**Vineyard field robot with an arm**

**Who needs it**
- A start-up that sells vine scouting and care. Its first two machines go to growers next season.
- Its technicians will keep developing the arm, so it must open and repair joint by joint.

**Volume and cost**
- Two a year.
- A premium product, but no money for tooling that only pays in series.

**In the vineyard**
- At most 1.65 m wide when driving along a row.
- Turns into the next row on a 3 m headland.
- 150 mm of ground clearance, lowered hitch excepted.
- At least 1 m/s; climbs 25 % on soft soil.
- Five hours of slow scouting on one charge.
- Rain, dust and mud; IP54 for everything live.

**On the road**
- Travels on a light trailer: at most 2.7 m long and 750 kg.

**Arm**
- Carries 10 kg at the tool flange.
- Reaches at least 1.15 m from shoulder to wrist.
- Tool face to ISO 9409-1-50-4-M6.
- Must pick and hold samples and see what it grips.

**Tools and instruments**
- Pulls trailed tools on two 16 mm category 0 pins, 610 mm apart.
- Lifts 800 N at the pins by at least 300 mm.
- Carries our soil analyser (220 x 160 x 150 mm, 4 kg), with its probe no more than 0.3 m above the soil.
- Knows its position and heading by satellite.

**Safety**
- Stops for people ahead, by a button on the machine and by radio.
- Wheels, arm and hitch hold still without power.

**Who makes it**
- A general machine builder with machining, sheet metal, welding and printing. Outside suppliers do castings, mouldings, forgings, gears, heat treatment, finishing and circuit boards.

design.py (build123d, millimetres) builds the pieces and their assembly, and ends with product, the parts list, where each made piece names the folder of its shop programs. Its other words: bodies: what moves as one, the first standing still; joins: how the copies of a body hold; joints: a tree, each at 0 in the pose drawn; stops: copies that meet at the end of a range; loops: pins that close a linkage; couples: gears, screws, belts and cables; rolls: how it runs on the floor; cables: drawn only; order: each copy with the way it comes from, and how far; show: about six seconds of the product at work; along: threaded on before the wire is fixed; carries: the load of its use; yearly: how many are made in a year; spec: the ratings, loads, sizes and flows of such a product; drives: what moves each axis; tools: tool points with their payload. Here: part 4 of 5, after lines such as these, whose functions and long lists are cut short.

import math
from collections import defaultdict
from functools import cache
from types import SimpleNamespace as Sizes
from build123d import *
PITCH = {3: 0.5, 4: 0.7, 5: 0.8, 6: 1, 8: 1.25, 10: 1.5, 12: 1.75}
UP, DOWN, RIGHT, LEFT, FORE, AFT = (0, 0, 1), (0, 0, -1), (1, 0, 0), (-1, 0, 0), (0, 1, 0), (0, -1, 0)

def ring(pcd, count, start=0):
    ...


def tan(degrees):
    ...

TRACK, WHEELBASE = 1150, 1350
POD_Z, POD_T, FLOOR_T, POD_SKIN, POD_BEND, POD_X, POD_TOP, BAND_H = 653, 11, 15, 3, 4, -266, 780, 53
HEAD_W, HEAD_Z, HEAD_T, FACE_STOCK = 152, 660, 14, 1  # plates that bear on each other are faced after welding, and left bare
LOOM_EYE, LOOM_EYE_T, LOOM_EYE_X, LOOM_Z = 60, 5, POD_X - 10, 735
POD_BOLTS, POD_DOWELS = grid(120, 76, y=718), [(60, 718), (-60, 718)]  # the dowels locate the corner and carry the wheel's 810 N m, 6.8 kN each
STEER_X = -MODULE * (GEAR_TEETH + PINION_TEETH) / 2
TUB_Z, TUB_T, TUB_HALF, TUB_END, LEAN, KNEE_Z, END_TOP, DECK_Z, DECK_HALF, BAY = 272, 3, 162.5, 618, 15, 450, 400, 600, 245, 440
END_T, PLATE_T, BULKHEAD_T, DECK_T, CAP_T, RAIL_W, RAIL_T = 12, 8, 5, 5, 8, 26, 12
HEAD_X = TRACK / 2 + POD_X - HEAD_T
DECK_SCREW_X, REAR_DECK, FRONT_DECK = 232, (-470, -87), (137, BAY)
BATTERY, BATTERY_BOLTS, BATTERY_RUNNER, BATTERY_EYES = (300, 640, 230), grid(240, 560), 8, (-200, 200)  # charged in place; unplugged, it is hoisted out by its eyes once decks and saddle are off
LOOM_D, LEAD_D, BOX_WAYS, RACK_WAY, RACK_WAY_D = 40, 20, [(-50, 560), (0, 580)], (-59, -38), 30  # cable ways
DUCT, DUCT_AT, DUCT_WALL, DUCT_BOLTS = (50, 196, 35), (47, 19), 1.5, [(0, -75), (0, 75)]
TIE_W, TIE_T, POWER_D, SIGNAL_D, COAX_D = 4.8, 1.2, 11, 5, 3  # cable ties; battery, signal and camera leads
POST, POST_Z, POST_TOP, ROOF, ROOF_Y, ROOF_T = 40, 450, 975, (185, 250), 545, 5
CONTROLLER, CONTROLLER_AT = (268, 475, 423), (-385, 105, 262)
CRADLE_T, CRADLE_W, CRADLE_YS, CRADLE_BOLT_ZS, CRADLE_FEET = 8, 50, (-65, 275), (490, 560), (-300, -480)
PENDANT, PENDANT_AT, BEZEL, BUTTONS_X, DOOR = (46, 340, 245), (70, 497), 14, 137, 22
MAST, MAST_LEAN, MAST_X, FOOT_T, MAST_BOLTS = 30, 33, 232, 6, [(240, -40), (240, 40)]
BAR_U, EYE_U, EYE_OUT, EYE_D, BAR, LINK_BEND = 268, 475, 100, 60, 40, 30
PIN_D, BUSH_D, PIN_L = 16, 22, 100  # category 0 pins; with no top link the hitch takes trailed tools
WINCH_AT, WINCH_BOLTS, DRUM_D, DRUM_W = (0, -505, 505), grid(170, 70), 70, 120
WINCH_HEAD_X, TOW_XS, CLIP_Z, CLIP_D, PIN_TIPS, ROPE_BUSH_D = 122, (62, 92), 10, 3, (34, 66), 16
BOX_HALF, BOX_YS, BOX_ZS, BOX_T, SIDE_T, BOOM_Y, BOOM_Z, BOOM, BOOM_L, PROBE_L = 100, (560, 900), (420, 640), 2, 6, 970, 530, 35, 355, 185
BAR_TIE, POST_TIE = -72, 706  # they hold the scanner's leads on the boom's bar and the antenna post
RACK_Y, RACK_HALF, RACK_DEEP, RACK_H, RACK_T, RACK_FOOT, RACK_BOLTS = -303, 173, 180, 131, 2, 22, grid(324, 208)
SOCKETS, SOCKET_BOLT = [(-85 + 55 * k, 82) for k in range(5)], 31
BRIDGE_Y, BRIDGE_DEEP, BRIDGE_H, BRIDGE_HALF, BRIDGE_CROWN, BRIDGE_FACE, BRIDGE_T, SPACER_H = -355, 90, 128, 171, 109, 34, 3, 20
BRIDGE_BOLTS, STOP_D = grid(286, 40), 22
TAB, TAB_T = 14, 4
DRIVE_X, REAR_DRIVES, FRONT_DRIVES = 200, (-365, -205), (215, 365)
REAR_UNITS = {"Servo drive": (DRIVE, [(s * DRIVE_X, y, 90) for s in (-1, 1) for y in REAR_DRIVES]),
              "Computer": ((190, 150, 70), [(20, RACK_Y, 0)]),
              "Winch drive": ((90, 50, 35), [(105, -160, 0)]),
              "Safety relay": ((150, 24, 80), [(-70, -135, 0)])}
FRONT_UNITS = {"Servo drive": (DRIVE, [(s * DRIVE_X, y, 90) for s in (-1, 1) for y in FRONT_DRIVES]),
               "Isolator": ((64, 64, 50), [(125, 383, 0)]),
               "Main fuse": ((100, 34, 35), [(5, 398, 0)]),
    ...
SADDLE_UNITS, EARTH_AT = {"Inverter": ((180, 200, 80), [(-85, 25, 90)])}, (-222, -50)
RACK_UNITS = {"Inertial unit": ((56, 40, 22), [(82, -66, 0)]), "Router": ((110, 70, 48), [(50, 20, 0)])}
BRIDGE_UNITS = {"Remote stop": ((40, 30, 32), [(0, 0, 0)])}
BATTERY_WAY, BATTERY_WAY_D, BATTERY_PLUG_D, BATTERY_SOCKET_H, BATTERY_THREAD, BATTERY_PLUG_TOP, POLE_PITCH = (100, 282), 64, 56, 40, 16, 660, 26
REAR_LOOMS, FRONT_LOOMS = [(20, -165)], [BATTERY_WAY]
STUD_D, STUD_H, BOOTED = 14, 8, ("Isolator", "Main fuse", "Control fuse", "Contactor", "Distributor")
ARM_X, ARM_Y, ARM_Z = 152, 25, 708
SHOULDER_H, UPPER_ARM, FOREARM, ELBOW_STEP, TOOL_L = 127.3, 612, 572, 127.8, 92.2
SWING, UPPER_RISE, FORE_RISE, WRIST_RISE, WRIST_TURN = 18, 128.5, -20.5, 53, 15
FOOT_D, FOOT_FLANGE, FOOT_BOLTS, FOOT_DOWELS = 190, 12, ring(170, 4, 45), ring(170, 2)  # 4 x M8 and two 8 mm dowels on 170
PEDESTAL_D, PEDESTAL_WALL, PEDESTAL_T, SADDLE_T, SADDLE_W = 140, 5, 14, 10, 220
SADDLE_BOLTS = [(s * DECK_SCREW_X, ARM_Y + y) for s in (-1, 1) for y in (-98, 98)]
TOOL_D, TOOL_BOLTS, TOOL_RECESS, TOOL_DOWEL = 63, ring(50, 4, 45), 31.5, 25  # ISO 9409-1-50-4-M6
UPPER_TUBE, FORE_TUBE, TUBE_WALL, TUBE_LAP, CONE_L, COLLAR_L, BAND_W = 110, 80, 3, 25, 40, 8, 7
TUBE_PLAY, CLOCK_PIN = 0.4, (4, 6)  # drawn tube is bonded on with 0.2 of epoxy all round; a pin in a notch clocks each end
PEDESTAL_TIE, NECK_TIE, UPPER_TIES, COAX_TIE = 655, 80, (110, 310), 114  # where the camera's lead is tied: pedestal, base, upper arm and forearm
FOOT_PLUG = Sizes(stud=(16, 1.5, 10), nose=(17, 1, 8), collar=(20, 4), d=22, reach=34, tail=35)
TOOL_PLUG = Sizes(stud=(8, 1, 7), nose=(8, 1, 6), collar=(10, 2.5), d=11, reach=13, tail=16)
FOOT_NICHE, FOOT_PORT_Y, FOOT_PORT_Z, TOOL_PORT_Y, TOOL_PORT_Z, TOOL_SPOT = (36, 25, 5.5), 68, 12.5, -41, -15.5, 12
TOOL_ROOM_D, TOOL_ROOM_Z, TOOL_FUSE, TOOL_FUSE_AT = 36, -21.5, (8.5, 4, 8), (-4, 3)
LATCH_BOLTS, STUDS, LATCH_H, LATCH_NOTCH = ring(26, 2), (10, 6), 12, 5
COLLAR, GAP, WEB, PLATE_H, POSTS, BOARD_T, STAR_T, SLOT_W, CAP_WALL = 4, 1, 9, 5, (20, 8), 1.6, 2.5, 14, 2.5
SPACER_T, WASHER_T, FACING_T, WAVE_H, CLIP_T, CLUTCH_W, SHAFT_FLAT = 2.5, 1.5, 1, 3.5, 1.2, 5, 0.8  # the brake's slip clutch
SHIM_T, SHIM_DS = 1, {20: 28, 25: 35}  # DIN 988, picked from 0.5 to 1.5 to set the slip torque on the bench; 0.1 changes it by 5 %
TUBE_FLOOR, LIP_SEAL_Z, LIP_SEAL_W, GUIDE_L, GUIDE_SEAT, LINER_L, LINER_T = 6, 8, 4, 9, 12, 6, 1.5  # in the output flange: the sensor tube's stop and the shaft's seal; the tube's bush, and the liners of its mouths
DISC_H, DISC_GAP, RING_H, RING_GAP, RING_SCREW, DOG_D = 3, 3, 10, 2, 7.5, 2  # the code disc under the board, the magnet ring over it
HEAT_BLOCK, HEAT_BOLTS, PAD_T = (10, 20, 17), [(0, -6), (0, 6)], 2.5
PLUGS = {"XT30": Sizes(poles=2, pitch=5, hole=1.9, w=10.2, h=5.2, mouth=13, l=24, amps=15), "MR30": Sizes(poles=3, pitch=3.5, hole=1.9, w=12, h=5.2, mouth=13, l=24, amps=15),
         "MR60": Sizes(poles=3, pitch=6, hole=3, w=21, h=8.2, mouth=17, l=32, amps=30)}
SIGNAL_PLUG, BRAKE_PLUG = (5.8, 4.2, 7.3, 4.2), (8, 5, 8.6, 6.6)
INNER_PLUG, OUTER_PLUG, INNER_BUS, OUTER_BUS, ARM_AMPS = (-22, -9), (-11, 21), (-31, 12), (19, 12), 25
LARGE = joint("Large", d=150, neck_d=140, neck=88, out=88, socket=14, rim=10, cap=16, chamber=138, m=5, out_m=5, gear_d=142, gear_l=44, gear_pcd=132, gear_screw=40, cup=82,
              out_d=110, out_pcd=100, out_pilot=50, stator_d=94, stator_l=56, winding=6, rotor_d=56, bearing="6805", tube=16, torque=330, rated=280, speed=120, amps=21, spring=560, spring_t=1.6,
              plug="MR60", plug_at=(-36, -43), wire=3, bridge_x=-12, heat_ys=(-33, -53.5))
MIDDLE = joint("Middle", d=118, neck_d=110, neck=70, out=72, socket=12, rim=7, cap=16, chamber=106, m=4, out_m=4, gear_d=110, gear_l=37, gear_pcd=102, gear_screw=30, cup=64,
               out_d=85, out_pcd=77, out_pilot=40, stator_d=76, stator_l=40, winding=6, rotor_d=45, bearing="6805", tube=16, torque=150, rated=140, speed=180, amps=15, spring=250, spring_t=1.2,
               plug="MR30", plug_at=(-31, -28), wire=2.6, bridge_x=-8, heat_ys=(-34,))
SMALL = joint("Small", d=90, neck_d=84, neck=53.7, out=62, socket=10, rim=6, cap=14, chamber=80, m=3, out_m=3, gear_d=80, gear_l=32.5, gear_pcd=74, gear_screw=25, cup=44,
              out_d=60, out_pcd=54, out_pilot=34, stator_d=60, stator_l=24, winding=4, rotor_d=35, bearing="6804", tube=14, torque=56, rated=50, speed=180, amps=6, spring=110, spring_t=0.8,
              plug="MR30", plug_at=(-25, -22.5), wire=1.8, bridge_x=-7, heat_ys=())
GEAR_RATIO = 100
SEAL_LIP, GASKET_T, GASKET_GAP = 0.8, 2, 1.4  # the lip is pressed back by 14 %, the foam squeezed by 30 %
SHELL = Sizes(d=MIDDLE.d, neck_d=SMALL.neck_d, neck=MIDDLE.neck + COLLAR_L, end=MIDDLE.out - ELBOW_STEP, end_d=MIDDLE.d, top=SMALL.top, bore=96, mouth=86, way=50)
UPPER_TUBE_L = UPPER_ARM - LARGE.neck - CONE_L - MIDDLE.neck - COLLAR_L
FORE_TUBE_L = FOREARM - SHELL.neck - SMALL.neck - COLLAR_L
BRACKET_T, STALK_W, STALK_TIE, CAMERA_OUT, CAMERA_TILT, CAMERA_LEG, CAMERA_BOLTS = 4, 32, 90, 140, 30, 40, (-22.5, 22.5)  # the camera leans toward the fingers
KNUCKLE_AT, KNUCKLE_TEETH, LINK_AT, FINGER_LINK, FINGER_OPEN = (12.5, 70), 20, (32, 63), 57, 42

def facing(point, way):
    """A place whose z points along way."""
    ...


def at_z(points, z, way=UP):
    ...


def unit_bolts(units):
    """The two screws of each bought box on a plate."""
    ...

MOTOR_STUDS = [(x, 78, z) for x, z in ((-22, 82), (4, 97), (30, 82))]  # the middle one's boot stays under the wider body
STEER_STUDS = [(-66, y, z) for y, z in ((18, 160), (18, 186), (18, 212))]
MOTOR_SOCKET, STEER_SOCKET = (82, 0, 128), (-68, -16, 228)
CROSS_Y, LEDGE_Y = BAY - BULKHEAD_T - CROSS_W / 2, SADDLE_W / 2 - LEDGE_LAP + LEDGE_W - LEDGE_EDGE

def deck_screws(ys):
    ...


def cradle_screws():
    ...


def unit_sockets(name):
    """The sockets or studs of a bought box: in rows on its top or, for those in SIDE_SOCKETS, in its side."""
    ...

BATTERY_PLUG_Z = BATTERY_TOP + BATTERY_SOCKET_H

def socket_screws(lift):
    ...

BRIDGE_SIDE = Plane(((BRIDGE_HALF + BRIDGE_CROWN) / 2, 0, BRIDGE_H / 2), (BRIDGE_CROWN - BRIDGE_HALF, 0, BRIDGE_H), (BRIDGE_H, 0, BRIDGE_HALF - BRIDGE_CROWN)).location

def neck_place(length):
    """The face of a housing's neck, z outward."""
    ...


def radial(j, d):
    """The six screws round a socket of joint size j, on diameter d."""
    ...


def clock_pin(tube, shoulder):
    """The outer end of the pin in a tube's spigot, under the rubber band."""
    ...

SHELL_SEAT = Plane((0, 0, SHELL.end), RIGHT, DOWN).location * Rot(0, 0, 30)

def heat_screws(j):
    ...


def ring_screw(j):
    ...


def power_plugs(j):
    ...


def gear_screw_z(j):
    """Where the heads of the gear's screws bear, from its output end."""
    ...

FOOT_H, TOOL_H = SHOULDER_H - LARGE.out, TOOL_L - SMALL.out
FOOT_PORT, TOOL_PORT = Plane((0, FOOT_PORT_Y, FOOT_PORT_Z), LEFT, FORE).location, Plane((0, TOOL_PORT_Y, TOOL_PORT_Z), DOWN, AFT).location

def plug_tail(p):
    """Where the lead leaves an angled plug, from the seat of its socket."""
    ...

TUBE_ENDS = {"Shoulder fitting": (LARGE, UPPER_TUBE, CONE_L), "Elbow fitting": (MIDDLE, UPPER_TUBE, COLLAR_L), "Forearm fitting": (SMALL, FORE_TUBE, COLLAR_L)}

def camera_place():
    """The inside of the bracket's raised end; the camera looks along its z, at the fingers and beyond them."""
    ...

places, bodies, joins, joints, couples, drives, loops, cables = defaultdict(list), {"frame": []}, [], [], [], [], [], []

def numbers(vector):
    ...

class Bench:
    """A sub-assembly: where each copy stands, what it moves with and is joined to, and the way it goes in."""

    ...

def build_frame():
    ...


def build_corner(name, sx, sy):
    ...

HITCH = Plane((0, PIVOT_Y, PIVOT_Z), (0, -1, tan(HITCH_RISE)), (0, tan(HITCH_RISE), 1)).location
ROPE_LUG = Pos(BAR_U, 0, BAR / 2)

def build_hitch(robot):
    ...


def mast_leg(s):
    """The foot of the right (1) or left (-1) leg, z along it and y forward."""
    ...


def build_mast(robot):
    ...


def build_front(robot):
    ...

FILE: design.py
def build_electrics(robot):
    for y in CRADLE_YS:
        robot.put("Cradle", Pos(0, y), LEFT)
    robot.screws(8, 12, cradle_screws())
    robot.put("Battery", Pos(0, 0, TUB_Z + TUB_T), UP, 450)
    robot.screws(8, 20, at_z(BATTERY_BOLTS, TUB_Z, DOWN), "ISO7380")

    saddle = Bench("arm pedestal")
    plate = saddle.put("Saddle", Pos(0, 0, DECK_Z))
    saddle.step([saddle.add("Saddle ledge", Pos(0, ARM_Y, DECK_Z) * Rot(0, 0, turn) * Pos(0, LEDGE_Y), weld=plate) for turn in (0, 180)], DOWN)
    tube = saddle.put("Pedestal", Pos(ARM_X, ARM_Y, DECK_Z + SADDLE_T), weld=plate)
    top = saddle.put("Pedestal top", Pos(ARM_X, ARM_Y, ARM_Z - PEDESTAL_T), weld=tube)
    saddle.step([saddle.add("Dowel", Pos(ARM_X + x, ARM_Y + y, ARM_Z - 10), press=top) for x, y in FOOT_DOWELS], UP, 20)
    robot.take(saddle)
    robot.screws(8, 25, at_z(SADDLE_BOLTS, DECK_Z + SADDLE_T))
    duct = Pos(*DUCT_AT, DECK_Z + SADDLE_T)
    robot.put("Cable duct", duct, LEFT)
    robot.screws(4, 8, [duct * spot for spot in at_z(DUCT_BOLTS, DUCT_WALL)], travel=40)
    robot.put("Earth lug", Pos(*EARTH_AT, DECK_Z + SADDLE_T) * Rot(0, 0, -90))
    robot.screws(6, 10, at_z([EARTH_AT], DECK_Z + SADDLE_T + 1))
    robot.units(SADDLE_UNITS, DECK_Z + SADDLE_T)
    door = Plane((CONTROLLER_AT[0] - CONTROLLER[0] / 2, *PENDANT_AT), AFT, LEFT).location
    robot.step([robot.add("Arm controller", Pos(CONTROLLER_AT)), robot.add("Pendant", door), robot.add("Pendant screen", door * Pos(-22, 0, PENDANT[0] - 1)),
                robot.add("Pendant stop", door * Pos(BUTTONS_X, 20, PENDANT[0]))], LEFT, 320)
    robot.screws(8, 20, at_z([(x, y) for x in CRADLE_FEET for y in CRADLE_YS], CONTROLLER_AT[2] - CRADLE_T, DOWN))

    for piece, ys, units, looms, grommet in (("Rear deck", REAR_DECK, REAR_UNITS, REAR_LOOMS, "Signal grommet"), ("Front deck", FRONT_DECK, FRONT_UNITS, FRONT_LOOMS, "Deck grommet")):
        plate = robot.put(piece, Pos(0, 0, DECK_Z))
        robot.screws(6, 20, [Pos(0, 0, DECK_Z) * spot for spot in deck_screws(ys)], "ISO10642")
        robot.step([robot.add(grommet, Pos(x, y, DECK_Z), snap=plate) for x, y in looms], UP, 15)
        robot.units(units, DECK_Z + DECK_T)
    robot.put("Battery plug", Pos(*BATTERY_WAY, BATTERY_PLUG_Z), UP, 100)

    rack = Bench("rack", frame=Pos(0, RACK_Y, DECK_Z + DECK_T))
    hood = rack.put("Rack")
    rack.step([rack.add("Nut M4", spot, weld=hood) for spot in at_z(unit_bolts(RACK_UNITS), RACK_H - RACK_T, DOWN)], DOWN, 140)
    rack.put("Rack grommet", Pos(*RACK_WAY, RACK_H - RACK_T), UP, 15, snap=hood)
    rack.each("Panel socket", [Plane((x, -RACK_DEEP / 2 - RACK_T, z), RIGHT, AFT).location for x, z in SOCKETS])
    rack.screws(3, 10, socket_screws(4))
    rack.each("Nut M3", [spot * Rot(180, 0, 0) for spot in socket_screws(-RACK_T)], 10)
    rack.units(RACK_UNITS, RACK_H)
    bridge = Bench("bridge", frame=rack.frame * Pos(0, BRIDGE_Y - RACK_Y, RACK_H + SPACER_H))
    hoop = bridge.put("Bridge")
    bridge.step([bridge.add("Nut M5", spot, weld=hoop) for spot in at_z(BRIDGE_BOLTS, BRIDGE_T)], FORE, BRIDGE_DEEP)
    side_bolts = lambda z, way=UP: [BRIDGE_SIDE * spot for spot in at_z(unit_bolts(BRIDGE_UNITS), z, way)]
    bridge.step([bridge.add("Nut M4", spot, weld=hoop) for spot in side_bolts(-BRIDGE_T, DOWN)], FORE, BRIDGE_DEEP)
    for s in (-1, 1):
        bridge.put("Bridge face", Pos(0, s * (BRIDGE_DEEP - BRIDGE_T) / 2), (0, s, 0), weld=hoop)
    bridge.put("Remote stop", BRIDGE_SIDE * Rot(0, 0, 180), BRIDGE_SIDE.z_axis.direction)
    bridge.screws(4, 10, side_bolts(TAB_T), travel=40)
    bridge.put("Stop button", Pos(0, 0, BRIDGE_H))
    bridge.each("Stop button nut", at_z([(0, 0)], BRIDGE_H - BRIDGE_T, DOWN), 40)
    feet = [(x, y + BRIDGE_Y - RACK_Y) for x, y in BRIDGE_BOLTS]
    rack.each("Spacer", at_z(feet, RACK_H))
    rack.take(bridge)
    rack.screws(5, 30, at_z(feet, RACK_H - RACK_T, DOWN))
    robot.take(rack, UP, 150)
    robot.screws(4, 8, [rack.frame * spot for spot in at_z(RACK_BOLTS, RACK_T)], travel=300)


def build_brake(bench, j, shaft, rotor_body, star_body):
    """The star wheel in its slip clutch, and the pin that catches it."""
    washer, facing_ring = (f"Pressure washer {j.journal}", WASHER_T), (f"Friction washer {j.journal}", FACING_T)
    stack = [(f"Clutch spacer {j.journal}", SPACER_T), washer, facing_ring, (f"{j.name} star wheel", STAR_T), facing_ring, washer, (f"{j.name} wave spring", WAVE_H), (f"Shim {j.journal}", SHIM_T)]
    z, names = j.rear_z + j.race_w, []
    for piece, t in stack:
        names.append(bench.put(piece, Pos(0, 0, z), UP, 30, star_body if "star" in piece else rotor_body))
        z += t
    bench.put(f"Circlip {j.journal}", Pos(0, 0, j.clip_z), UP, 20, rotor_body, snap=shaft)
    bench.hinge(star_body, rotor_body, star_body, (0, 0, j.star_z + STAR_T / 2), UP, holds_by=[names[4], names[3]])
    latch = Pos(0, 0, j.plate_z) * j.latch
    bench.put("Brake solenoid", latch, UP, 40)
    bench.screws(3, 8, [latch * spot for spot in at_z(LATCH_BOLTS, 3.5)])


def build_board(bench, j):
    """All its plugs lie on top, under the cap; the motor's and the brake's leads come up through open notches."""
    card, top = bench.beside("board"), Pos(0, 0, j.board_top)
    board = card.put(f"{j.name} board", Pos(0, 0, j.board_z))
    plugs = [(f"Plug {name}", spot) for name, spot in power_plugs(j)] + [("Signal plug", Pos(at)) for at in (INNER_BUS, OUTER_BUS)] + [("Brake plug", Pos(j.brake_plug))]
    card.step([card.add(piece, top * spot, solder=board) for piece, spot in plugs], UP, 15)
    bench.take(card, UP, 40)


def build_joint(name, j, at, flange_at, case_body, out_body, reach):
    """One arm joint, built on the bench. reach: the joint's range; the housing or the output is the side that moves."""
    bench, rotor_body, out = Bench(f"{name} joint", case_body, at), f"{name} rotor", at.inverse() * flange_at
    part = lambda what: f"{j.name} {what}"
    housing = bench.put(part("housing"))
    stator = bench.put(part("stator"), Pos(0, 0, j.stator_z), UP, 2 * j.top, glue=housing)
    spindle = bench.beside("rotor", rotor_body)
    shaft = spindle.put(part("rotor shaft"))
    rotor = spindle.put(part("rotor"), Pos(0, 0, j.rotor_z), UP, 2 * j.top, glue=shaft)
    front, rear = (spindle.bearing(j.bearing, Pos(0, 0, z), way, rotor_body, case_body, 60) for z, way in ((j.front_z, DOWN), (j.rear_z, UP)))
    bench.take(spindle, UP, 2 * j.top + 20)
    lid = bench.beside("bearing plate")
    plate = lid.put(part("bearing plate"), Pos(0, 0, j.floor))
    for spot in at_z(j.heat_blocks, j.plate_z):
        lid.put("Gap pad", spot * Pos(0, 0, HEAT_BLOCK[2]), UP, 10, glue=lid.put("Heat block", spot, UP, 20))
    lid.screws(3, 10, [Pos(0, 0, j.floor) * spot for spot in heat_screws(j)], "ISO10642")
    bench.take(lid, UP, 60)
    joins.extend([[front[0], shaft, "press"], [rear[0], shaft, "press"], [front[1], housing, "glue"], [rear[1], plate, "glue"]])
    bench.each("Long standoff", at_z(j.posts, j.plate_z))
    build_brake(bench, j, shaft, rotor_body, f"{name} star")
    bench.put(part("motor encoder"), Pos(0, 0, j.shaft_top - DISC_H), UP, 20, rotor_body, press=shaft)
    bench.put(f"Tube guide {j.guide}", Pos(0, 0, j.shaft_top), UP, 20, rotor_body, press=shaft)

    wave, flexspline = bench.add(part("wave generator"), Pos(0, 0, j.seat), rotor_body, press=shaft), bench.add(part("flexspline"), out * Pos(0, 0, COLLAR), out_body)
    bench.step([bench.add(part("gear case"), Pos(0, 0, j.end)), wave, flexspline], DOWN)
    bench.screws(j.m, j.gear_screw, at_z(j.gear_bolts, j.end + gear_screw_z(j), DOWN))
    output = Bench(f"{name} output", out_body, flange_at)
    flange = output.put(part("output flange"))
    output.put(f"Lip seal {j.nose}", Pos(0, 0, LIP_SEAL_Z), UP, 20, press=flange)
    tube = output.put(part("sensor tube"), out.inverse() * Pos(0, 0, -j.out - 2), UP, 20, glue=flange)
    output.put(f"Liner {j.tube_bore}", facing((0, 0, -2), DOWN), DOWN, 20, press=tube)
    bench.take(output, DOWN, 2 * j.out + 20)
    bench.screws(j.out_m, 16 if j.out_m > 3 else 12, [out * spot for spot in at_z(j.out_bolts, -2, DOWN)], body=out_body)
    bench.put(part("seal"), out, DOWN, 30, out_body, press=flange)

    build_board(bench, j)
    magnet = Pos(0, 0, j.board_top + RING_GAP)
    bench.put(part("joint encoder"), magnet, UP, 20, out_body)
    bench.put("Dog screw", magnet * ring_screw(j), RIGHT, 6, out_body)
    bench.put(f"Liner {j.tube_bore}", magnet * Pos(0, 0, RING_H), UP, 20, out_body, press=tube)
    close(bench, j, j.top, housing)

    moves_case = name in ("base", "shoulder")
    bench.hinge(name, *((out_body, case_body) if moves_case else (case_body, out_body)), (0, 0, j.end + 6), UP, range=reach)
    bench.hinge(rotor_body, case_body, rotor_body, (0, 0, j.front_z), UP)
    couples.append({"follows": rotor_body, "drive": name, "ratio": GEAR_RATIO if moves_case else -GEAR_RATIO, "between": [wave, flexspline], "unit": True})
    drives.append({"joint": name, "by": [stator, rotor], "rated": j.rated, "peak": j.torque, "speed": j.speed, "brake": True})  # peak: 0.21, 0.14 and 0.14 N m/A x amps x 100 x 0.75
    return bench


def close(bench, j, top, housing):
    bench.put(f"{j.name} gasket", Pos(0, 0, top), UP, 20, glue=housing)
    bench.each("Short standoff", at_z(j.posts, top - POSTS[1]), 15)
    bench.put(f"{j.name} cap", Pos(0, 0, top), UP, 30)
    bench.screws(3, 8, at_z(j.posts, top + 4))


def pin_spigot(bench, fitting, tube, spot, shoulder):
    pin = spot * clock_pin(tube, shoulder)
    bench.put("Clock pin", pin * Pos(0, 0, -CLOCK_PIN[1]), pin.z_axis.direction, 10, press=fitting)


def build_tube(bench, start, lead, piece, length, last):
    """A tube on the spigot of start, whose shoulder stands at lead, and the fitting at its far end."""
    j, d, tail = TUBE_ENDS[last]
    pin_spigot(bench, start, d, Pos(), lead)
    tube = bench.put(piece, Pos(0, 0, lead), glue=start)
    end, spot = bench.beside("end"), Pos(0, 0, lead + length + tail) * Rot(0, 180, 0)
    for z in (lead, lead + length - BAND_W):
        bench.put(f"{piece} band", Pos(0, 0, z), UP, lead + length - z + 10, press=tube)
    pin_spigot(end, end.put(last, spot, glue=tube), d, spot, tail)
    bench.take(end)
    return tube


def arm_frames():
    across, along = (Rot(0, 0, SWING) * Pos(AFT)).position, (Rot(0, 0, SWING) * Pos(RIGHT)).position
    rise = lambda degrees: along * math.cos(math.radians(degrees)) + Vector(UP) * math.sin(math.radians(degrees))
    upper, fore, wrist = rise(UPPER_RISE), rise(FORE_RISE), rise(WRIST_RISE)
    tool = rise(WRIST_RISE - 90).rotate(Axis((0, 0, 0), wrist), WRIST_TURN)
    base = Vector(ARM_X, ARM_Y, ARM_Z + SHOULDER_H)
    shoulder = base + across * (LARGE.neck + LARGE.out)
    elbow = shoulder + upper * UPPER_ARM
    shell = elbow - across * ELBOW_STEP
    wrist1 = shell + fore * FOREARM
    wrist2 = wrist1 + across * (SMALL.neck + SMALL.out)
    wrist3 = wrist2 + wrist * (SMALL.neck + SMALL.out)
    planes = {"base": (base, across, UP), "shoulder": (shoulder, upper, across), "elbow": (elbow, -upper, across), "shell": (shell, fore, -across),
              "wrist 1": (wrist1, -fore, -across), "wrist 2": (wrist2, -across, -wrist), "wrist 3": (wrist3, -wrist, -tool)}
    return {name: Plane(*plane).location for name, plane in planes.items()}


ARM = arm_frames()
UPPER_ROOT, FORE_ROOT = ARM["shoulder"] * neck_place(LARGE.neck), ARM["shell"] * neck_place(SHELL.neck)
TOOL_SEAT = ARM["wrist 3"] * Pos(0, 0, -SMALL.out) * Rot(0, 0, 180)
HAND = TOOL_SEAT * Pos(0, 0, -TOOL_H) * Rot(180, 0, 0)


def build_arm(robot):
    foot = Pos(ARM_X, ARM_Y, ARM_Z)
    neck = lambda name, j: ARM[name] * neck_place(j.neck)
    out_of = lambda place: place.z_axis.direction
    into = lambda place: -place.z_axis.direction

    def fasten(j, place, body, outside=None):
        robot.screws(j.m, 16 if outside else {5: 16, 4: 12, 3: 10}[j.m], [place * spot for spot in radial(j, outside or j.neck_d)], "ISO10642", body)

    def mount(bench, way, j, place, body, outside=None):
        robot.take(bench, way(place), 40)
        fasten(j, place, body, outside)

    stand = Bench("arm foot", frame=foot)
    stand.put("Arm foot")
    stand.put("Foot socket", FOOT_PORT, FORE, 40)
    robot.take(stand)
    robot.screws(8, 25, [foot * spot for spot in at_z(FOOT_BOLTS, FOOT_FLANGE)])
    robot.put("Foot plug", foot * FOOT_PORT, FORE, 12)
    robot.tie("Base tie", Pos(ARM_X, ARM_Y, PEDESTAL_TIE) * Rot(0, 0, 90), "Pedestal-1")
    turn = [-360, 360]  # the joints have no stops: the controller keeps the arm off itself, the decks and their looms
    seat = foot * Pos(0, 0, FOOT_H)
    mount(build_joint("base", LARGE, ARM["base"], seat, "turret", "frame", turn), out_of, LARGE, seat, "frame")
    seat = neck("base", LARGE)
    mount(build_joint("shoulder", LARGE, ARM["shoulder"], seat, "upper arm", "turret", turn), out_of, LARGE, seat, "turret")
    seat = neck("shoulder", LARGE)
    upper = Bench("upper arm tube", "upper arm", seat)
    tube = build_tube(upper, upper.put("Shoulder fitting"), CONE_L, "Upper tube", UPPER_TUBE_L, "Elbow fitting")
    mount(upper, out_of, LARGE, seat, "upper arm")
    robot.tie("Base tie", ARM["base"] * neck_place(NECK_TIE) * Rot(0, 0, 90), "Large housing-1", "turret")
    for z in UPPER_TIES:
        robot.tie("Upper tie", UPPER_ROOT * Pos(0, 0, z) * Rot(0, 0, 180), tube, "upper arm")
    seat, folded_by = ARM["shell"] * SHELL_SEAT, UPPER_RISE - FORE_RISE
    mount(build_joint("elbow", MIDDLE, ARM["elbow"], seat, "upper arm", "forearm", [folded_by - 165, folded_by + 165]), into, MIDDLE, neck("elbow", MIDDLE), "upper arm")
    fore = Bench("forearm tube", "forearm", ARM["shell"])
    shell = fore.put("Elbow shell")
    close(fore, MIDDLE, SHELL.top, shell)
    fore.frame = FORE_ROOT
    tube = build_tube(fore, shell, 0, "Forearm tube", FORE_TUBE_L, "Forearm fitting")
    mount(fore, into, MIDDLE, seat, "forearm", SHELL.d)
    robot.tie("Forearm tie", FORE_ROOT * Pos(0, 0, COAX_TIE) * Rot(0, 0, 180), tube, "forearm")
    wrist = [("wrist 1", "forearm", "wrist link 1", neck("wrist 2", SMALL)), ("wrist 2", "wrist link 1", "wrist link 2", neck("wrist 3", SMALL)), ("wrist 3", "wrist link 2", "hand", TOOL_SEAT)]
    for name, case_body, out_body, seat in wrist:
        mount(build_joint(name, SMALL, ARM[name], seat, case_body, out_body, turn), into, SMALL, neck(name, SMALL), case_body)
    tool = Bench("tool flange", "hand", TOOL_SEAT)
    tool.put("Tool fuse", Pos(*TOOL_FUSE_AT, TOOL_ROOM_Z), UP, 30, glue=tool.put("Tool flange"))
    tool.put("Tool socket", TOOL_PORT, AFT, 12)
    robot.take(tool, into(TOOL_SEAT), 30)
    fasten(SMALL, TOOL_SEAT, "hand")

    sight = Bench("camera", "hand", HAND)
    sight.tie("Stalk tie", Plane((STALK_TIE, 0, BRACKET_T / 2), AFT, RIGHT).location, sight.put("Camera bracket"))
    sight.put("Camera", camera_place(), out_of(camera_place()))
    sight.screws(3, 8, [camera_place() * facing((x, 0, -BRACKET_T), DOWN) for x in CAMERA_BOLTS])
    robot.take(sight, out_of(HAND), 30)
    gripper = Bench("gripper", "hand", HAND * Pos(0, 0, BRACKET_T))
    parts, knuckles = [gripper.add("Gripper")], []
    reach = Vector(math.sin(math.radians(FINGER_OPEN)), 0, math.cos(math.radians(FINGER_OPEN)))
    for turn, side in ((0, "A"), (180, "B")):
        finger = Bench("finger", frame=gripper.frame * Rot(0, 0, turn))
        inner, outer = (Vector(x, 0, z) for x, z in (KNUCKLE_AT, LINK_AT))
        knuckles.append(finger.add(f"Gripper knuckle {side}", Plane(inner, reach, FORE).location, f"knuckle {side}"))
        parts += [knuckles[-1], finger.add("Gripper link", Plane(outer, reach, FORE).location, f"link {side}"), finger.add("Gripper finger", Pos(inner + reach * FINGER_LINK), f"finger {side}")]
        finger.hinge("grip" if side == "A" else "knuckle B", "hand", f"knuckle {side}", inner, FORE, **({"range": [-46.5, 0]} if side == "A" else {}))
        finger.hinge(f"link {side}", "hand", f"link {side}", outer, FORE)
        finger.hinge(f"finger {side}", f"knuckle {side}", f"finger {side}", inner + reach * FINGER_LINK, FORE)
        loops.append({"between": [f"finger {side}", f"link {side}"], "at": finger.point(outer + reach * FINGER_LINK), "axis": finger.way(FORE)})
    robot.step(parts, out_of(HAND), 30)
    robot.screws(6, 20, [gripper.frame * spot for spot in at_z(TOOL_BOLTS, 6)], body="hand")
    robot.put("Tool plug", TOOL_SEAT * TOOL_PORT, out_of(TOOL_SEAT * TOOL_PORT), 12, "hand")
    couples.append({"follows": "knuckle B", "drive": "grip", "ratio": 1, "between": knuckles[::-1]})
    drives.append({"joint": "grip", "by": [parts[0], knuckles[0]], "rated": 10, "peak": 13, "speed": 60, "brake": True})


CORNERS = {"rear left": (-1, -1), "rear right": (1, -1), "front left": (-1, 1), "front right": (1, 1)}
robot = build_frame()
for corner_name, (sx, sy) in CORNERS.items():
    robot.take(build_corner(corner_name, sx, sy), (sx, 0, 0))
    robot.screws(10, 25, [facing((sx * HEAD_X, sy * WHEELBASE / 2 + y, z), (-sx, 0, 0)) for y, z in POD_BOLTS])
build_hitch(robot)
build_electrics(robot)
build_front(robot)
build_arm(robot)
build_mast(robot)


# ---------------------------------------------------------------- cables
BEND = 3.3  # radius of a bend, in diameters
BLACK, RED, BLUE, YELLOW, ORANGE, CONDUIT, TEAL = (f"{colour} rubber" for colour in ("black", "red", "#2a6fb5", "#e0b628", "#e8761c", "#7f8f96", "#5d8a94"))
SUPPLY, MOTOR, SENSOR, CAN, TORQUE_OFF = range(5)  # the sockets of a drive
WINCH_SOCKETS = {1: (MOTOR, RED), 2: (MOTOR, BLACK), 3: (SENSOR, BLUE)}  # on the panel
DUCT_ROWS, RISERS, RACK_PASS = {8: 10, 6: 18, 5: 24.5, 3: 30}, (165, -122), RACK_HALF + 10  # the height of each size of lead in the duct
EYE_LANES = [(0, 0), *ring(17, 7)]
ARCH_H, COIL_R, COIL_PITCH = 17, 10, 4
COIL_TURNS = {"base": 12, "shoulder": 12, "elbow": 8, "wrists": 30}  # of the camera's lead; each gives 47
BOOTS = {lead: f"Terminal boot {lead}" if lead else "Terminal cap" for lead in (0, 5, 6, 8, 9, POWER_D)}
duct_lanes = defaultdict(int)


def bent(body, points, r, frame=Location()):
    """The points and directions of a run whose corners are rounded by r."""
    points = [(frame * Pos(p)).position for p in points]
    ways = [(b - a).normalized() for a, b in zip(points, points[1:])]
    run = [(points[0], ways[0])]
    for corner, before, after in zip(points[1:], ways, ways[1:]):
        back = r * tan(before.get_angle(after) / 2)
        run += [(corner - before * back, before), (corner + after * back, after)]
    run.append((points[-1], ways[-1]))
    return [(body, *now) for now, last in zip(run, [None, *run]) if not last or (now[0] - last[0]).length > 0.5]


def backward(run):
    return [(body, point, -way) for body, point, way in reversed(run)]


def cable(d, finish, run):
    cables.append({"d": d, "finish": finish, "through": [[body, numbers(point), numbers(way)] for body, point, way in run]})


def lay(d, finish, *points):
    cable(d, finish, bent("frame", points, BEND * d))


def plug(unit, socket, copy=0):
    return (places[unit][copy] * Pos(unit_sockets(unit)[socket])).position


def over(point, z):
    return Vector(*tuple(point)[:2], z)


def level(z, *points):
    return [over(point, z) for point in points]


def jumper(d, finish, a, b, *via, z=None):
    """From one upright socket to another, level between them."""
    lay(d, finish, a, *level(z or max(a.Z, b.Z) + BEND * d + 2, a, *via, b), b)

def aisle(d, z):
    """The next free lane from the front deck to the rear one: down from the height z, through the duct under the shoulder's sweep, and up again."""
    row, x = DUCT_ROWS[d], DUCT_AT[0] - 18 + (d + 1) * duct_lanes[d]
    duct_lanes[d] += 1
    front, rear, low = RISERS[0] - row, RISERS[1] + row, DECK_Z + SADDLE_T + row
    return [(x, front, z), (x, front, low), (x, rear, low), (x, rear, z)]


def rearward(d, finish, a, b, *via, z):
    """From a socket on the front deck to one on the rear deck."""
    lay(d, finish, a, over(a, z), *aisle(d, z), *level(z, *via, b), b)


def round_rack(side, y):
    return [(side * RACK_PASS, -190), (side * RACK_PASS, y)]


def drive_index(sx, sy, outer):
    """Each corner's steering drive stands outward of its traction drive."""
    spots = [place.position for place in places["Servo drive"]]
    return sorted((k for k, p in enumerate(spots) if p.X * sx > 0 and p.Y * sy > 0), key=lambda k: abs(spots[k].Y))[outer]


def wire_corner(index, sx, sy):
    frame, side = Pos(sx * TRACK / 2, sy * WHEELBASE / 2) * Rot(0, 0, 90 - 90 * sx), -sx * sy
    steering, traction = (drive_index(sx, sy, outer) for outer in (True, False))

    def to_pod(d, finish, start, lane, rise, high, *points):
        """From a drive along the deck's edge and through the loom's eye; up the pod's wall at rise, and over it at the height high."""
        across, z = EYE_LANES[lane][0], LOOM_Z + EYE_LANES[lane][1]
        y, edge = side * ((HEAD_W + LOOM_EYE) / 2 + across), DECK_HALF + across
        in_pod = [(edge - TRACK / 2, y, z), (rise, y, z), (rise, y, high), *points]
        lay(d, finish, start, *level(z, start, (sx * edge, start.Y + sy * 70)), *[(frame * Pos(p)).position for p in in_pod])

    for k, colour in enumerate((YELLOW, BLUE, ORANGE)):
        shift, rise, high = Vector(5 * k - 5, 0, 0), -251 + 7 * k, POD_TOP + 6 + 6 * k
        x, y, z = Vector(STEER_STUDS[k]) + Vector(STEER_X, 0, POD_Z)
        to_pod(5, ORANGE if k else YELLOW, plug("Servo drive", MOTOR, steering) + shift, 2 + k, rise, z, (rise, y, z), (x, y, z))
        x, y, z = Vector(MOTOR_STUDS[k]) + Vector(0, 0, POD_Z)
        behind = [(rise + 7, y + 6 * k, high)] if side < 0 else []
        to_pod(5, colour, plug("Servo drive", MOTOR, traction) + shift, 5 + k, rise + 7, high + 6 * (k == 1), *behind, (x, y + 18, high + 6 * (k == 1)), (x, y + 18, z), (x, y, z))
    x, y, z = Vector(STEER_SOCKET) + Vector(STEER_X, 0, POD_Z)
    to_pod(6, BLACK, plug("Servo drive", SENSOR, steering), 1, x - 22, z, (x - 22, y, z), (x, y, z))
    x, y, z = Vector(MOTOR_SOCKET) + Vector(0, 0, POD_Z)
    to_pod(9, CONDUIT, plug("Servo drive", SENSOR, traction), 0, -218, z + 36, (25, side * 70, z + 36), (x, y, z + 36), (x, y, z))

    for k, drive in enumerate((traction, steering)):
        start, end, z = plug("Distributor", 2 + 2 * index + k), plug("Servo drive", SUPPLY, drive), LOOM_Z + 9 * k - 8
        if sy < 0:
            rearward(8, BLACK, start, end, *round_rack(sx, end.Y + 36)[:1 + k], z=z)
        else:
            jumper(8, BLACK, start, end, z=z)
    (rearward if sy < 0 else jumper)(5, BLUE, plug("Vehicle controller", index), plug("Servo drive", CAN, traction), z=LOOM_Z - 18)
    for socket, colour, x in ((CAN, BLUE, DRIVE_X - 14), (TORQUE_OFF, YELLOW, DRIVE_X + 14)):
        start, end = (plug("Servo drive", socket, drive) for drive in (traction, steering))
        jumper(5, colour, start, end, (sx * x, start.Y + sy * 30), (sx * x, end.Y - sy * 30))


def wire_supply():
    plus, minus = (Vector(BATTERY_WAY[0] + s * POLE_PITCH / 2, BATTERY_WAY[1], BATTERY_PLUG_TOP) for s in (1, -1))
    jumper(POWER_D, RED, plus, plug("Main fuse", 0), z=LOOM_Z - 5)
    jumper(POWER_D, RED, plug("Main fuse", 3), plug("Isolator", 2))
    jumper(POWER_D, RED, plug("Isolator", 0), plug("Contactor", 1), z=LOOM_Z - 18)
    jumper(POWER_D, RED, plug("Contactor", 0), plug("Distributor", 0))
    jumper(POWER_D, BLACK, minus, plug("Distributor", 1), z=LOOM_Z - 5)
    jumper(9, RED, plug("Isolator", 1), plug("Control fuse", 2))
    jumper(6, RED, plug("Control fuse", 0), plug("Converter", 1))
    jumper(6, RED, plug("Main fuse", 2), plug("Charging socket", 2))
    jumper(6, BLACK, plug("Distributor", 13), plug("Charging socket", 0))
    jumper(6, BLACK, plug("Distributor", 10), plug("Converter", 3))
    jumper(6, RED, plug("Converter", 11), plug("Vehicle controller", 4))
    rearward(6, BLACK, plug("Distributor", 12), plug("Winch drive", SUPPLY), z=LOOM_Z - 45)

    earth, mains, feed = (plug("Inverter", k) for k in range(3))
    wall, lug = CONTROLLER_AT[0] + CONTROLLER[0] / 2, Vector(*EARTH_AT, DECK_Z + SADDLE_T + 2.8)
    lay(4, "#7fae2e rubber", earth, (lug.X, earth.Y, earth.Z), (lug.X, earth.Y, lug.Z), lug + Vector(0, 19, 0))
    lay(12, CONDUIT, mains, (wall, mains.Y, mains.Z))
    for colour, start, s in ((RED, plug("Control fuse", 1), 1), (BLACK, plug("Distributor", 11), -1)):
        end = feed + Vector(0, 3 * s, 0)
        lay(6, colour, start, *level(feed.Z + 62 + 4 * s, start, end + Vector(-32, 0, 0)), end + Vector(-32, 0, 0), end)


def boot_terminals():
    """A boot on each 48 V stud, to suit the lead that ends there, and on each phase stud of the wheels' motors."""
    ends = [(Vector(c["through"][k][1]), c["d"]) for c in cables for k in (0, -1)]
    studs = [(plug(unit, k), f"{unit}-1") for unit in BOOTED for k in range(len(unit_sockets(unit)))]
    leads = [max((d for end, d in ends if (end - stud).length < 1), default=0) for stud, unit in studs]
    robot.step([robot.add(BOOTS[lead], Pos(stud), press=unit) for (stud, unit), lead in zip(studs, leads)], UP, 12)
    for boot, motor, phases, way in (("Traction boot", "Traction motor", MOTOR_STUDS, FORE), ("Steering boot", "Steering head", STEER_STUDS, LEFT)):
        for k, place in enumerate(places[motor], 1):
            spots = [place * facing(p, way) for p in phases]
            robot.step([robot.add(boot, spot, press=f"{motor}-{k}") for spot in spots], spots[0].z_axis.direction, 12)


def down_rack(k, z):
    """From the height z behind the rack up to the router, wide of the shoulder's sweep."""
    return [(-110 - 7 * k, -198, z), (-110 - 7 * k, -198, 812 + 4 * k)]


def wire_stops():
    relay, drive = lambda k: plug("Safety relay", k), lambda sx, sy: plug("Servo drive", TORQUE_OFF, drive_index(sx, sy, False))
    stop = Vector(0, BRIDGE_Y, DECK_Z + DECK_T + RACK_H + SPACER_H + BRIDGE_H - 34)
    lay(5, BLACK, stop, over(stop, 800), (-90, -280, 765), over(relay(0), 750), relay(0))
    remote = plug("Remote stop", 0)
    lay(4, BLACK, remote, *level(remote.Z + 5, remote + Vector(0, 42, 0)), *down_rack(4, LOOM_Z)[::-1], over(relay(0), LOOM_Z), relay(0))
    for socket, start, colour in ((1, plug("Vehicle controller", 5), YELLOW), (2, plug("Contactor", 2), YELLOW), (3, plug("Converter", 8), RED), (4, drive(1, 1), YELLOW)):
        rearward(5, colour, start, relay(socket), z=LOOM_Z - 18 + 6 * (socket % 2))
    for start, end in ((relay(4), drive(-1, -1)), (relay(4), plug("Winch drive", TORQUE_OFF)), (plug("Winch drive", TORQUE_OFF), drive(1, -1)), (drive(1, 1), drive(-1, 1))):
        jumper(5, YELLOW, start, end)


def wire_rack():
    low, router = DECK_Z + DECK_T + RACK_H - 22, lambda k: plug("Router", k)
    for socket, start in ((1, plug("Converter", 6)), (3, plug("Vehicle controller", 6))):
        rearward(6, BLACK, start, end := plug("Computer", socket), *round_rack(-1, end.Y), z=low - 7 * (socket == 1))
    jumper(SIGNAL_D, BLACK, Vector(*REAR_LOOMS[0], TUB_Z + TUB_T + BATTERY[2]), end := plug("Computer", 11), *round_rack(1, end.Y), z=low - 10)
    jumper(5, BLUE, plug("Servo drive", CAN, drive_index(1, -1, False)), plug("Winch drive", CAN))
    for k, (x, z) in enumerate(SOCKETS):
        back, end = Vector(x, RACK_Y - RACK_DEEP / 2 + 12, DECK_Z + DECK_T + z + 18), plug("Computer", 2 + 2 * k)
        if k in WINCH_SOCKETS:
            (socket, colour), y = WINCH_SOCKETS[k], back.Y + 38 - 6 * k
            lay(5, colour, start := plug("Winch drive", socket), *level(back.Z + 6 * k, start, *round_rack(1, y)), (x, y, back.Z), back)
        else:
            lay(4, BLACK, back, back + Vector(0, 14, 0), over(end, back.Z), end)
    jumper(5, BLACK, plug("Computer", 0), router(0), z=835)
    unit = plug("Inertial unit", 0)
    lay(4, BLACK, unit, unit + Vector(0, 14, 0), *level(842, unit + Vector(0, 14, 0), router(4)), router(4))

    # Arm controller, by its inner wall
    wall, way = CONTROLLER_AT[0] + CONTROLLER[0] / 2, down_rack(3, LOOM_Z + 10)
    stop_out, stop_in = ([start := plug("Safety relay", k), over(start, LOOM_Z + 10)] for k in (5, 6))
    for y, run in ((-112, stop_out), (-101, stop_in), (-90, [router(1), over(router(1), way[1][2]), *way[::-1]])):
        lay(5, BLACK, *run, (wall + 32, y, LOOM_Z + 10), (wall + 32, y, 660), (wall, y, 660))
    door, (y, z) = CONTROLLER_AT[0] - CONTROLLER[0] / 2 - PENDANT[0] / 2, PENDANT_AT
    lay(8, BLACK, (door, y + 110, z - PENDANT[2] / 2), (door, y + 110, 215), (door + 30, y - 40, 195), (door + 90, y - 60, 215), (door + 90, y - 60, CONTROLLER_AT[2]))
    tail = (Pos(ARM_X, ARM_Y, ARM_Z) * FOOT_PORT * plug_tail(FOOT_PLUG)).position
    lay(10, CONDUIT, tail, (-140, tail.Y, tail.Z), (-205, tail.Y, 650), (wall, tail.Y, 650))


def panel_lead(k):
    face = Vector(SOCKETS[k][0], RACK_Y - RACK_DEEP / 2 - RACK_T - 26, DECK_Z + DECK_T + SOCKETS[k][1] - 12)
    return [face, face + Vector(0, -40, 0)]


def wire_hitch():
    for k, (socket, colour) in WINCH_SOCKETS.items():
        end = Vector(WINCH_AT) + (Vector(101 + 6 * k, 0, 46) if socket == MOTOR else Vector(-WINCH_HEAD_X, 0, 30))
        lay(5, colour, *panel_lead(k), (SOCKETS[k][0] + math.copysign(20, end.X), -490, 600), over(end, 600), end)
    lug, drum = (HITCH * ROPE_LUG * Pos(0, 0, 20)).position, Vector(WINCH_AT) + Vector(24, -11, DRUM_D / 2 + 1.5)
    rope = bent("hitch", [drum, lug + Vector(24, 0, 0), lug + Vector(-PLATE_T, 0, 0)], 20)
    cable(6, TEAL, [("drum", *rope[0][1:]), *rope[1:]])


def wire_sensors():
    """Mast, roof and front unit."""
    tnc = lambda k: (places["Antenna base"][k] * Pos(32, 0, 16)).position
    entry = lambda k: [plug("Receiver", k) + Vector(30, 0, 0), plug("Receiver", k)]
    leg = lambda s, lane: [(s * 205 + lane, -610, 802), *[(mast_leg(s) * Pos(lane, (MAST + SIGNAL_D) / 2, z)).position for z in (8, 256)]]
    lay(5, BLACK, tnc(0), over(tnc(0), 1098), (34, -884, 1078), (34, -880, 1025), (60, -775, 985), (100, -750, 1000), (100, -700, 1090), *entry(2))
    lay(SIGNAL_D, BLACK, tnc(1), *level(1000, tnc(1), (30, 405)), (30, 405, LOOM_Z + 10), *aisle(5, LOOM_Z + 10), *level(LOOM_Z + 10, *round_rack(1, -440)), *leg(1, 2.6), *entry(0))
    lay(SIGNAL_D, ORANGE, *panel_lead(4), *leg(1, -2.6), *entry(1))
    radio, end = plug("Radio", 0), plug("Router", 2)
    lay(SIGNAL_D, BLACK, radio, radio + Vector(0, 35, 0), (-92, -660, 1110), *leg(-1, 0)[::-1], (-RACK_PASS, -430, 802), *level(846, (-RACK_PASS, -290), end), end)
    for k, side in enumerate((-1, 1)):
        start, end, way = plug("Patch antenna", 0, k), plug("Router", 5 + 2 * k), down_rack(k, LOOM_Z + 16)
        lay(3, BLACK, start, start + Vector(side * 14, 0, 0), (side * 36, 410, start.Z), (side * 36, 410, LOOM_Z + 16), *aisle(3, LOOM_Z + 16), *way, over(end, way[1][2]), end)
    (x, z), high, start, end, way = BOX_WAYS[0], BOX_ZS[1] - 26, plug("Router", 3), plug("Soil analyser", 1), down_rack(2, LOOM_Z + 4)
    lay(6, BLACK, start, over(start, way[1][2]), *way[::-1], *aisle(6, LOOM_Z + 4)[::-1], (x, 490, LOOM_Z + 4), (x, 490, z), (x, 595, z), (x, 595, high), over(end, high), end)
    (x, z), front, probe = BOX_WAYS[1], BOX_YS[1], BOOM_Z - PROBE_L - 55
    lay(4, BLACK, (x, BOOM_Y - 25, probe), (x, front + 22, probe), (x, front + 22, z), (x, front - 24, z), (x, front - 24, high), over(end := plug("Soil analyser", 10), high), end)


def wire_scanner():
    """Its two leads arch over the left side of the front box: supply and both stop outputs to the safety relay, and Ethernet to the router."""
    relay, router, way = plug("Safety relay", 7), plug("Router", 6), down_rack(5, LOOM_Z - 2)
    bar, post, side = BOOM_Z + (BAR + SIGNAL_D) / 2, -(POST + SIGNAL_D) / 2, -BOX_HALF - 32
    for s, z, end in ((-1, LOOM_Z + 10, [over(relay, LOOM_Z + 10), relay]), (1, LOOM_Z - 2, [*way, over(router, way[1][2]), router])):
        lane, y = s * SIGNAL_D / 2, BAY + POST / 2
        lay(SIGNAL_D, BLACK, (-28, BOOM_Y + lane, bar + 20), (-40, BOOM_Y + lane, bar + 20), (BAR_TIE + 12, BOOM_Y + lane, bar), (BAR_TIE - 12, BOOM_Y + lane, bar), (side - lane, BOOM_Y + lane, bar + 48),
            (side - lane, 800, 675), (-70 - lane, 600, 675), (post, y + lane, POST_TIE - 32), (post, y + lane, z), (post, 405, z), *aisle(6, z), *end)


ARM_JOINTS = {"base": (LARGE, "turret"), "shoulder": (LARGE, "upper arm"), "elbow": (MIDDLE, "upper arm"), "wrist 1": (SMALL, "forearm"), "wrist 2": (SMALL, "wrist link 1"), "wrist 3": (SMALL, "wrist link 2")}


def on_board(name, d, points):
    """A run in a joint, its heights from the top of the board."""
    j, body = ARM_JOINTS[name]
    return bent(body, points, BEND * d, ARM[name] * Pos(0, 0, j.board_top))


def hollow(name, d, pole, lane):
    """From a joint's inner plug, or without a pole from its bus plug, over the liner and through the sensor tube."""
    if pole:
        xt30 = PLUGS["XT30"]
        x, y = INNER_PLUG[0] + pole * xt30.pitch / 2, INNER_PLUG[1] + xt30.l
        start = [(x, y, xt30.h / 2), (x, y + 9, xt30.h / 2), (x + 13, y + 9 - pole, ARCH_H)]
    else:
        start = [(*INNER_BUS, SIGNAL_PLUG[2]), (*INNER_BUS, ARCH_H)]
    j = ARM_JOINTS[name][0]
    return on_board(name, d, [*start, (*lane, ARCH_H), (*lane, -j.board_top - j.out - 2)])


def neck_way(name, d, pole, lane):
    """From a joint's outer plug through the notches and out of its neck."""
    j = ARM_JOINTS[name][0]
    x, z = j.slot_x + 2.5, PLUGS["XT30"].h / 2 if pole else ARCH_H - 2
    if pole:
        y = OUTER_PLUG[1] + pole * PLUGS["XT30"].pitch / 2
        start = [(OUTER_PLUG[0] + PLUGS["XT30"].l, y, z), (x / 2 + 7.5 + 1.5 * pole, y, z)]
    else:
        start = [(*OUTER_BUS, SIGNAL_PLUG[2]), (*OUTER_BUS, z)]
    return on_board(name, d, [*start, (x, lane, z), (x, lane, -j.board_top), (j.neck - j.socket, lane, -j.board_top)])


def wire_arm():
    for d, colour, pole, lane, y in ((2.6, RED, -1, (-1.4, -0.8), -2.8), (2.6, BLACK, 1, (1.4, -0.8), 0), (2, "white rubber", 0, (0, 1.4), 2.4)):
        inner, outer = ({name: way(name, d, pole, at) for name in ARM_JOINTS} for way, at in ((hollow, lane), (neck_way, y)))
        foot = bent("frame", [(y, 0, FOOT_H - LARGE.socket), (y, 0, FOOT_PORT_Z), (y, FOOT_PORT_Y - FOOT_PLUG.stud[2], FOOT_PORT_Z)], BEND * d, Pos(ARM_X, ARM_Y, ARM_Z))
        shell = bent("forearm", [(0, y, SHELL.end + 20), (0, y, 0), (SHELL.neck, y, 0)], 20, ARM["shell"])
        back, (u, v) = TOOL_PORT_Y + TOOL_PLUG.stud[2], TOOL_FUSE_AT
        tool = bent("hand", [(0.8 * y, 0, -6.5), (0.8 * y, 0, TOOL_PORT_Z), (0.8 * y, back, TOOL_PORT_Z)], BEND * d, TOOL_SEAT)
        if colour == RED:
            tool = bent("hand", [(u + 2, v - 1, TOOL_ROOM_Z + TOOL_FUSE[2] + 1), (u + 2, v - 1, TOOL_ROOM_Z + TOOL_FUSE[2])], 0, TOOL_SEAT)[1:]
            cable(1.6, RED, bent("hand", [(u + 2, v - TOOL_FUSE[1] / 2, TOOL_PORT_Z), (u + 2, back, TOOL_PORT_Z)], 0, TOOL_SEAT))
        for run in (inner["base"] + foot, inner["shoulder"] + backward(outer["base"]), outer["shoulder"] + backward(outer["elbow"]), inner["elbow"] + shell + backward(outer["wrist 1"]),
                    inner["wrist 1"] + backward(outer["wrist 2"]), inner["wrist 2"] + backward(outer["wrist 3"]), inner["wrist 3"] + tool):
            cable(d, colour, run)
    tail = (HAND.inverse() * TOOL_SEAT * TOOL_PORT * plug_tail(TOOL_PLUG)).position
    cable(4, BLACK, bent("hand", [tail, over(tail, 30), (0, 35, 30)], BEND * 4, HAND))
    for name, (j, body) in ARM_JOINTS.items():
        motor = PLUGS[j.plug]
        for k, colour in zip((-1, 0, 1), (YELLOW, BLUE, ORANGE)):
            x, y, z = j.lead_x + k * j.wire, j.plug_at[1] - k * motor.pitch, motor.h / 2
            cable(j.wire, colour, on_board(name, j.wire, [(x, 4, j.stator_z + j.stator_l - j.board_top), (x, 4, z), (x, y, z), (j.plug_at[0] + motor.l, y, z)]))
        low, notch_at = j.plate_z + LATCH_H / 2 - j.board_top, j.latch_way.position
        cable(1.6, RED, on_board(name, 1.6, [*level(low, (j.latch * Pos(0, 5)).position, notch_at), *level(BRAKE_PLUG[2] + 6, notch_at, j.brake_plug), (*j.brake_plug, BRAKE_PLUG[2])]))


def coil(body, joint, start):
    """A coiled length of the camera's lead, along the z of start."""
    spots = (start * Pos(0, 0, COIL_PITCH * k / 4) * Rot(0, 0, -90 * k) * Pos(0, COIL_R) for k in range(4 * COIL_TURNS[joint] + 3))
    return [bent(body, [(0, 0, 0), (2 * math.pi * COIL_R, 0, COIL_PITCH)], 0, spot)[0] for spot in spots]


def wire_camera():
    """The lead is plugged in at both ends and runs outside the arm, tied to each link. A coiled length between two ties gives what that joint winds up, so that it never twists."""
    start, z, r = plug("Computer", 9), DECK_Z + DECK_T + RACK_H - 10, BEND * COAX_D
    *duct, (x, _, low), _ = aisle(COAX_D, z)[::-1]
    skin = ARM_X - (PEDESTAL_D + COAX_D) / 2
    run = bent("frame", [start, *level(z, start, *round_rack(1, start.Y)[::-1]), *duct, (x, 127, low), *level(low - 4, (x + 10, 137), (skin, 127), (skin, ARM_Y)), (skin, ARM_Y, PEDESTAL_TIE + 5)], r)
    run += bent("frame", [(skin - 26, ARM_Y + 8, 682), (skin - 36, ARM_Y + 10, 690)], 0)[:1] + coil("frame", "base", Pos(skin - 42, ARM_Y, ARM_Z - 8) * Rot(0, 0, 90))
    skin = -(LARGE.neck_d + COAX_D) / 2
    run += bent("turret", [(42, skin - 22, -14), (NECK_TIE - 16, skin - 3, 0)], 0, ARM["base"])[:1] + bent("turret", [(NECK_TIE - 4, skin, 0), (NECK_TIE + 7, skin, 0), (NECK_TIE + 16, skin - 14, 4)], r, ARM["base"])
    skin = -(UPPER_TUBE + COAX_D) / 2
    run += bent("upper arm", [(78, skin - 8, -10), (64, skin - 8, 8)], 0, UPPER_ROOT)[:1] + coil("upper arm", "shoulder", UPPER_ROOT * Pos(45, skin - 20, 12))
    run += bent("upper arm", [(0, skin, UPPER_TIES[0] - 8), (0, skin, UPPER_TIES[1] + 4)], 0, UPPER_ROOT)
    run += coil("upper arm", "elbow", UPPER_ROOT * Pos(COIL_R + 1, skin - COIL_R, UPPER_TIES[1] + 16))
    run += bent("upper arm", [(8, skin - 17, 390), (4, skin - 17, 410)], 0, UPPER_ROOT)[:1]
    skin = -(FORE_TUBE + COAX_D) / 2
    run += bent("forearm", [(0, skin - 6, 30), (0, skin, COAX_TIE - 20), (0, skin, COAX_TIE + 4)], r, FORE_ROOT)
    run += coil("forearm", "wrists", FORE_ROOT * Pos(COIL_R + 1, skin - COIL_R, COAX_TIE + 16))
    socket = lambda back: (camera_place() * Pos(38, 0, -back)).position
    run += bent("forearm", [(-12, skin - 17, 272), (-20, skin - 12, 292)], 0, FORE_ROOT)[:1]
    run += bent("hand", [(12, -82, -55), (STALK_TIE - 16, 0, -COAX_D / 2), (STALK_TIE + 28, 0, -COAX_D / 2), socket(24), socket(0)], r, HAND)
    cable(COAX_D, BLACK, run)


# Rails
#   48 V, 200 A: battery with its own fuse, battery plug, main fuse, isolator, contactor, distributor; from there 30 A to each servo drive and 10 A to the winch drive
#   48 V, 50 A: inverter, fed ahead of the contactor by the control fuse, so that the arm's controller, its pendant and its brake release stay alive through a stop
#   48 V, 40 A: charging socket, behind the main fuse
#   24 V, 20 A: converter, fed ahead of the contactor by the control fuse; vehicle controller, safety relay and by it the scanner, computer, and by computer and router each other sensor. It feeds no motor
#   230 V, 6.5 A: sealed inverter to arm controller, in a conduit between two glands, with an earth core; the green lead bonds the inverter to the frame
#   48 V, 12 A, 25 A at the peak: arm controller, by the plug on the arm's foot, to the six joint boards (red, black, 2.5 mm2), with their RS485 pair (white).
#     The controller shares the peak out among the joints and cuts off beyond it; its chopper takes the braking current
#   48 V, 3 A: the gripper, by the tool fuse and the socket on the tool flange
#   A cable with several cores is drawn as one, and leads that share a terminal end at one point
# Loads and inputs
#   Traction and steering motors: one servo drive each; three phase leads, and one cable for encoder and brake. CAN is blue
#   Arm motors (21, 15 and 6 A at the peak) and brake solenoids: the joint's board, by a plug each; chips on that board read the code disc and the magnet ring
#   Winch: winch drive, by the panel sockets; the blue lead serves brake, limit switches and position sensor
#   Stop button, remote stop and, by the arm controller's first lead, the pendant's stop: in series, two channels to the safety relay. The scanner's two outputs have an input of their own.
#     The relay has all drives ramp down and, by the second lead, opens the arm controller's stop input, which halts the arm and cuts its 48 V;
#     after 0.5 s it takes the torque off the nine drives (yellow) and drops the contactor, and all brakes fall in. The vehicle controller resets it
#   Antennas: receiver. Router, receiver, radio, inertial unit, analyser: Ethernet with power. Scanner: Ethernet to the router. Camera: coaxial input of the computer
for corner_index, (sx, sy) in enumerate(CORNERS.values()):
    wire_corner(corner_index, sx, sy)
for wire in (wire_supply, wire_stops, wire_rack, wire_hitch, wire_sensors, wire_scanner, wire_arm, wire_camera, boot_terminals):
    wire()


# ---------------------------------------------------------------- product
WHITE, GREY, PALE_BLUE = "white paint", "#8b8f94 paint", "#a9d3ee plastic"
STEEL, LOADED, STAINLESS, ALLOY, SHEET_ALLOY = "mild steel S235", "structural steel S355", "stainless steel 304", "aluminium 6061-T6", "aluminium 5052-H32"


def made(names, material, finish):
    return {name: {"folder": name.lower().replace(" ", "_"), "material": material, "finish": finish} for name in names}


def bought(name, finish, grams, material="steel", threads=()):
    return {"bought": name, "finish": finish, "material": material, "grams": grams, **({"threads": list(threads)} if threads else {})}


def threads(m, depth, spots, male=False, pitch=None):
    return [{"male": male, "d": m, "pitch": pitch or PITCH[m], "from": numbers(spot.position), "to": numbers((spot * Pos(0, 0, -depth)).position)} for spot in spots]


def joint_pieces(j, size, stator, gear):
    """stator, gear: their grams."""
    part = lambda what: f"{j.name} {what}"
    motor, reducer = f"frameless motor {j.stator_d} mm 48 V, {j.amps} A peak", f"high-torque strain wave gear size {size}, {GEAR_RATIO}:1, hat type with crossed roller bearing, {j.gear_d} x {j.gear_l}"
    return {**made([part("housing")], "aluminium A356", GREY), **made([part("output flange"), part("bearing plate"), part("sensor tube")], ALLOY, "aluminium"),
            **made([part("rotor shaft")], "steel C45", "steel"), **made([part("star wheel")], STAINLESS, "stainless steel"),
            **made([part("cap")], "PA12", PALE_BLUE), **made([part("board")], "FR4", "green plastic"),
            part("stator"): bought(motor, "copper", stator), part("rotor"): bought(motor, "blackened steel", stator // 4),
            part("gear case"): bought(reducer, "blackened steel", round(0.57 * gear)), part("wave generator"): bought(reducer, "steel", gear // 10),
            part("flexspline"): bought(reducer, "steel", gear // 3, threads=threads(j.out_m, 12, at_z(j.out_bolts, 0, DOWN))),
            part("gasket"): bought(f"self-adhesive closed-cell EPDM foam gasket {j.d - 1} x {j.chamber + 1} x {GASKET_T}", "#55585c rubber", 1, "foam"),
            part("seal"): bought(f"face seal ring {j.neck_d - 4} mm", "#55585c rubber", j.neck_d // 12, "rubber NBR"),
            part("wave spring"): {**bought(f"nested wave spring for a {j.journal} mm shaft, {j.spring} N at {WAVE_H} mm, free {WAVE_H + 2} mm", "steel", round(2.4 * j.spring_t), "spring steel"), "flexible": True},
            part("motor encoder"): bought(f"reflective code disc on a hub, bore {j.journal}", "aluminium", 3, "aluminium"),
            part("joint encoder"): bought(f"two-pole magnet ring on a hub, bore {j.tube_seat}", "blackened steel", 11, threads=threads(3, 4, [ring_screw(j)])),
            f"Lip seal {j.nose}": bought(f"radial shaft seal {j.nose} x {j.lip_seal_d} x {LIP_SEAL_W}", "black rubber", 2, "rubber NBR"),
            f"Tube guide {j.guide}": bought(f"dry-running flanged polymer bush {j.guide} x {j.guide + 2} x {GUIDE_L}, for 4 m/s", "#c9b98a plastic", 1, "PPS-GF40"),
            f"Liner {j.tube_bore}": bought(f"cable bush with a rounded mouth, for a {j.tube_bore} mm bore", "white plastic", 0.5, "PA6")}


def clutch_pieces(journal):
    return {**made([f"Clutch spacer {journal}"], "steel C45", "blackened steel"), **made([f"Pressure washer {journal}"], STAINLESS, "stainless steel"),
            f"Friction washer {journal}": bought(f"dry friction facing {journal + 2 * CLUTCH_W} x {journal} x {FACING_T}", "#6b5a48 plastic", 1, "phenolic laminate"),
            f"Shim {journal}": bought(f"shim ring DIN 988 {journal} x {SHIM_DS[journal]} x {SHIM_T}", "steel", 3),
            f"Circlip {journal}": {**bought(f"circlip DIN 471 {journal} x {CLIP_T}", "blackened steel", 2, "spring steel"), "flexible": True}}


def round_plug_pieces(where, p, kind, grams):
    (stud, stud_pitch, deep), (nose, pitch, long), t = p.stud, p.nose, p.collar[1]
    return {f"{where} socket": bought(f"panel socket {kind}, IP67", "zinc steel", grams, "brass", threads(stud, deep, [Pos()], True, stud_pitch) + threads(nose, long - 1, [Pos(0, 0, t + long)], True, pitch)),
            f"{where} plug": bought(f"angled plug {kind}, IP67", "black plastic", 2 * grams, "PA6 V0", threads(nose, long - 1, [Pos(0, 0, t + long)], pitch=pitch))}


BALL_END, SCANNER = f"weld-in ball socket, category 0, bore {PIN_D}", "safety laser scanner 24 V 4 W, IP67, with two stop outputs and Ethernet"
WHEEL, HUB_UNIT = "wheel 20x10.00-10, lug tyre on steel rim", "bevel planetary wheel gearbox 30:1, 400 N m, taper roller bearings"
TRACTION = "servo motor 48 V 1 kW 3000 rpm with encoder, brake and a long shaft for 600 N of belt pull"
STEERING = "servo motor 48 V 400 W with planetary gearbox 30:1, multi-turn absolute encoder and brake"
ROLLER = "eccentric belt tension roller 32 x 18 with ball bearing"
GRIPPER, CONTROL = "two-finger servo gripper 85 mm 48 V, motor with gearbox", f"arm controller 230 V with teach pendant, two-channel stop input and output, brake chopper and a 48 V output limited to {ARM_AMPS} A"
WINCH = "winch gear motor 48 V 150 W 3.5 kN with brake, two limit switches and absolute position sensor"
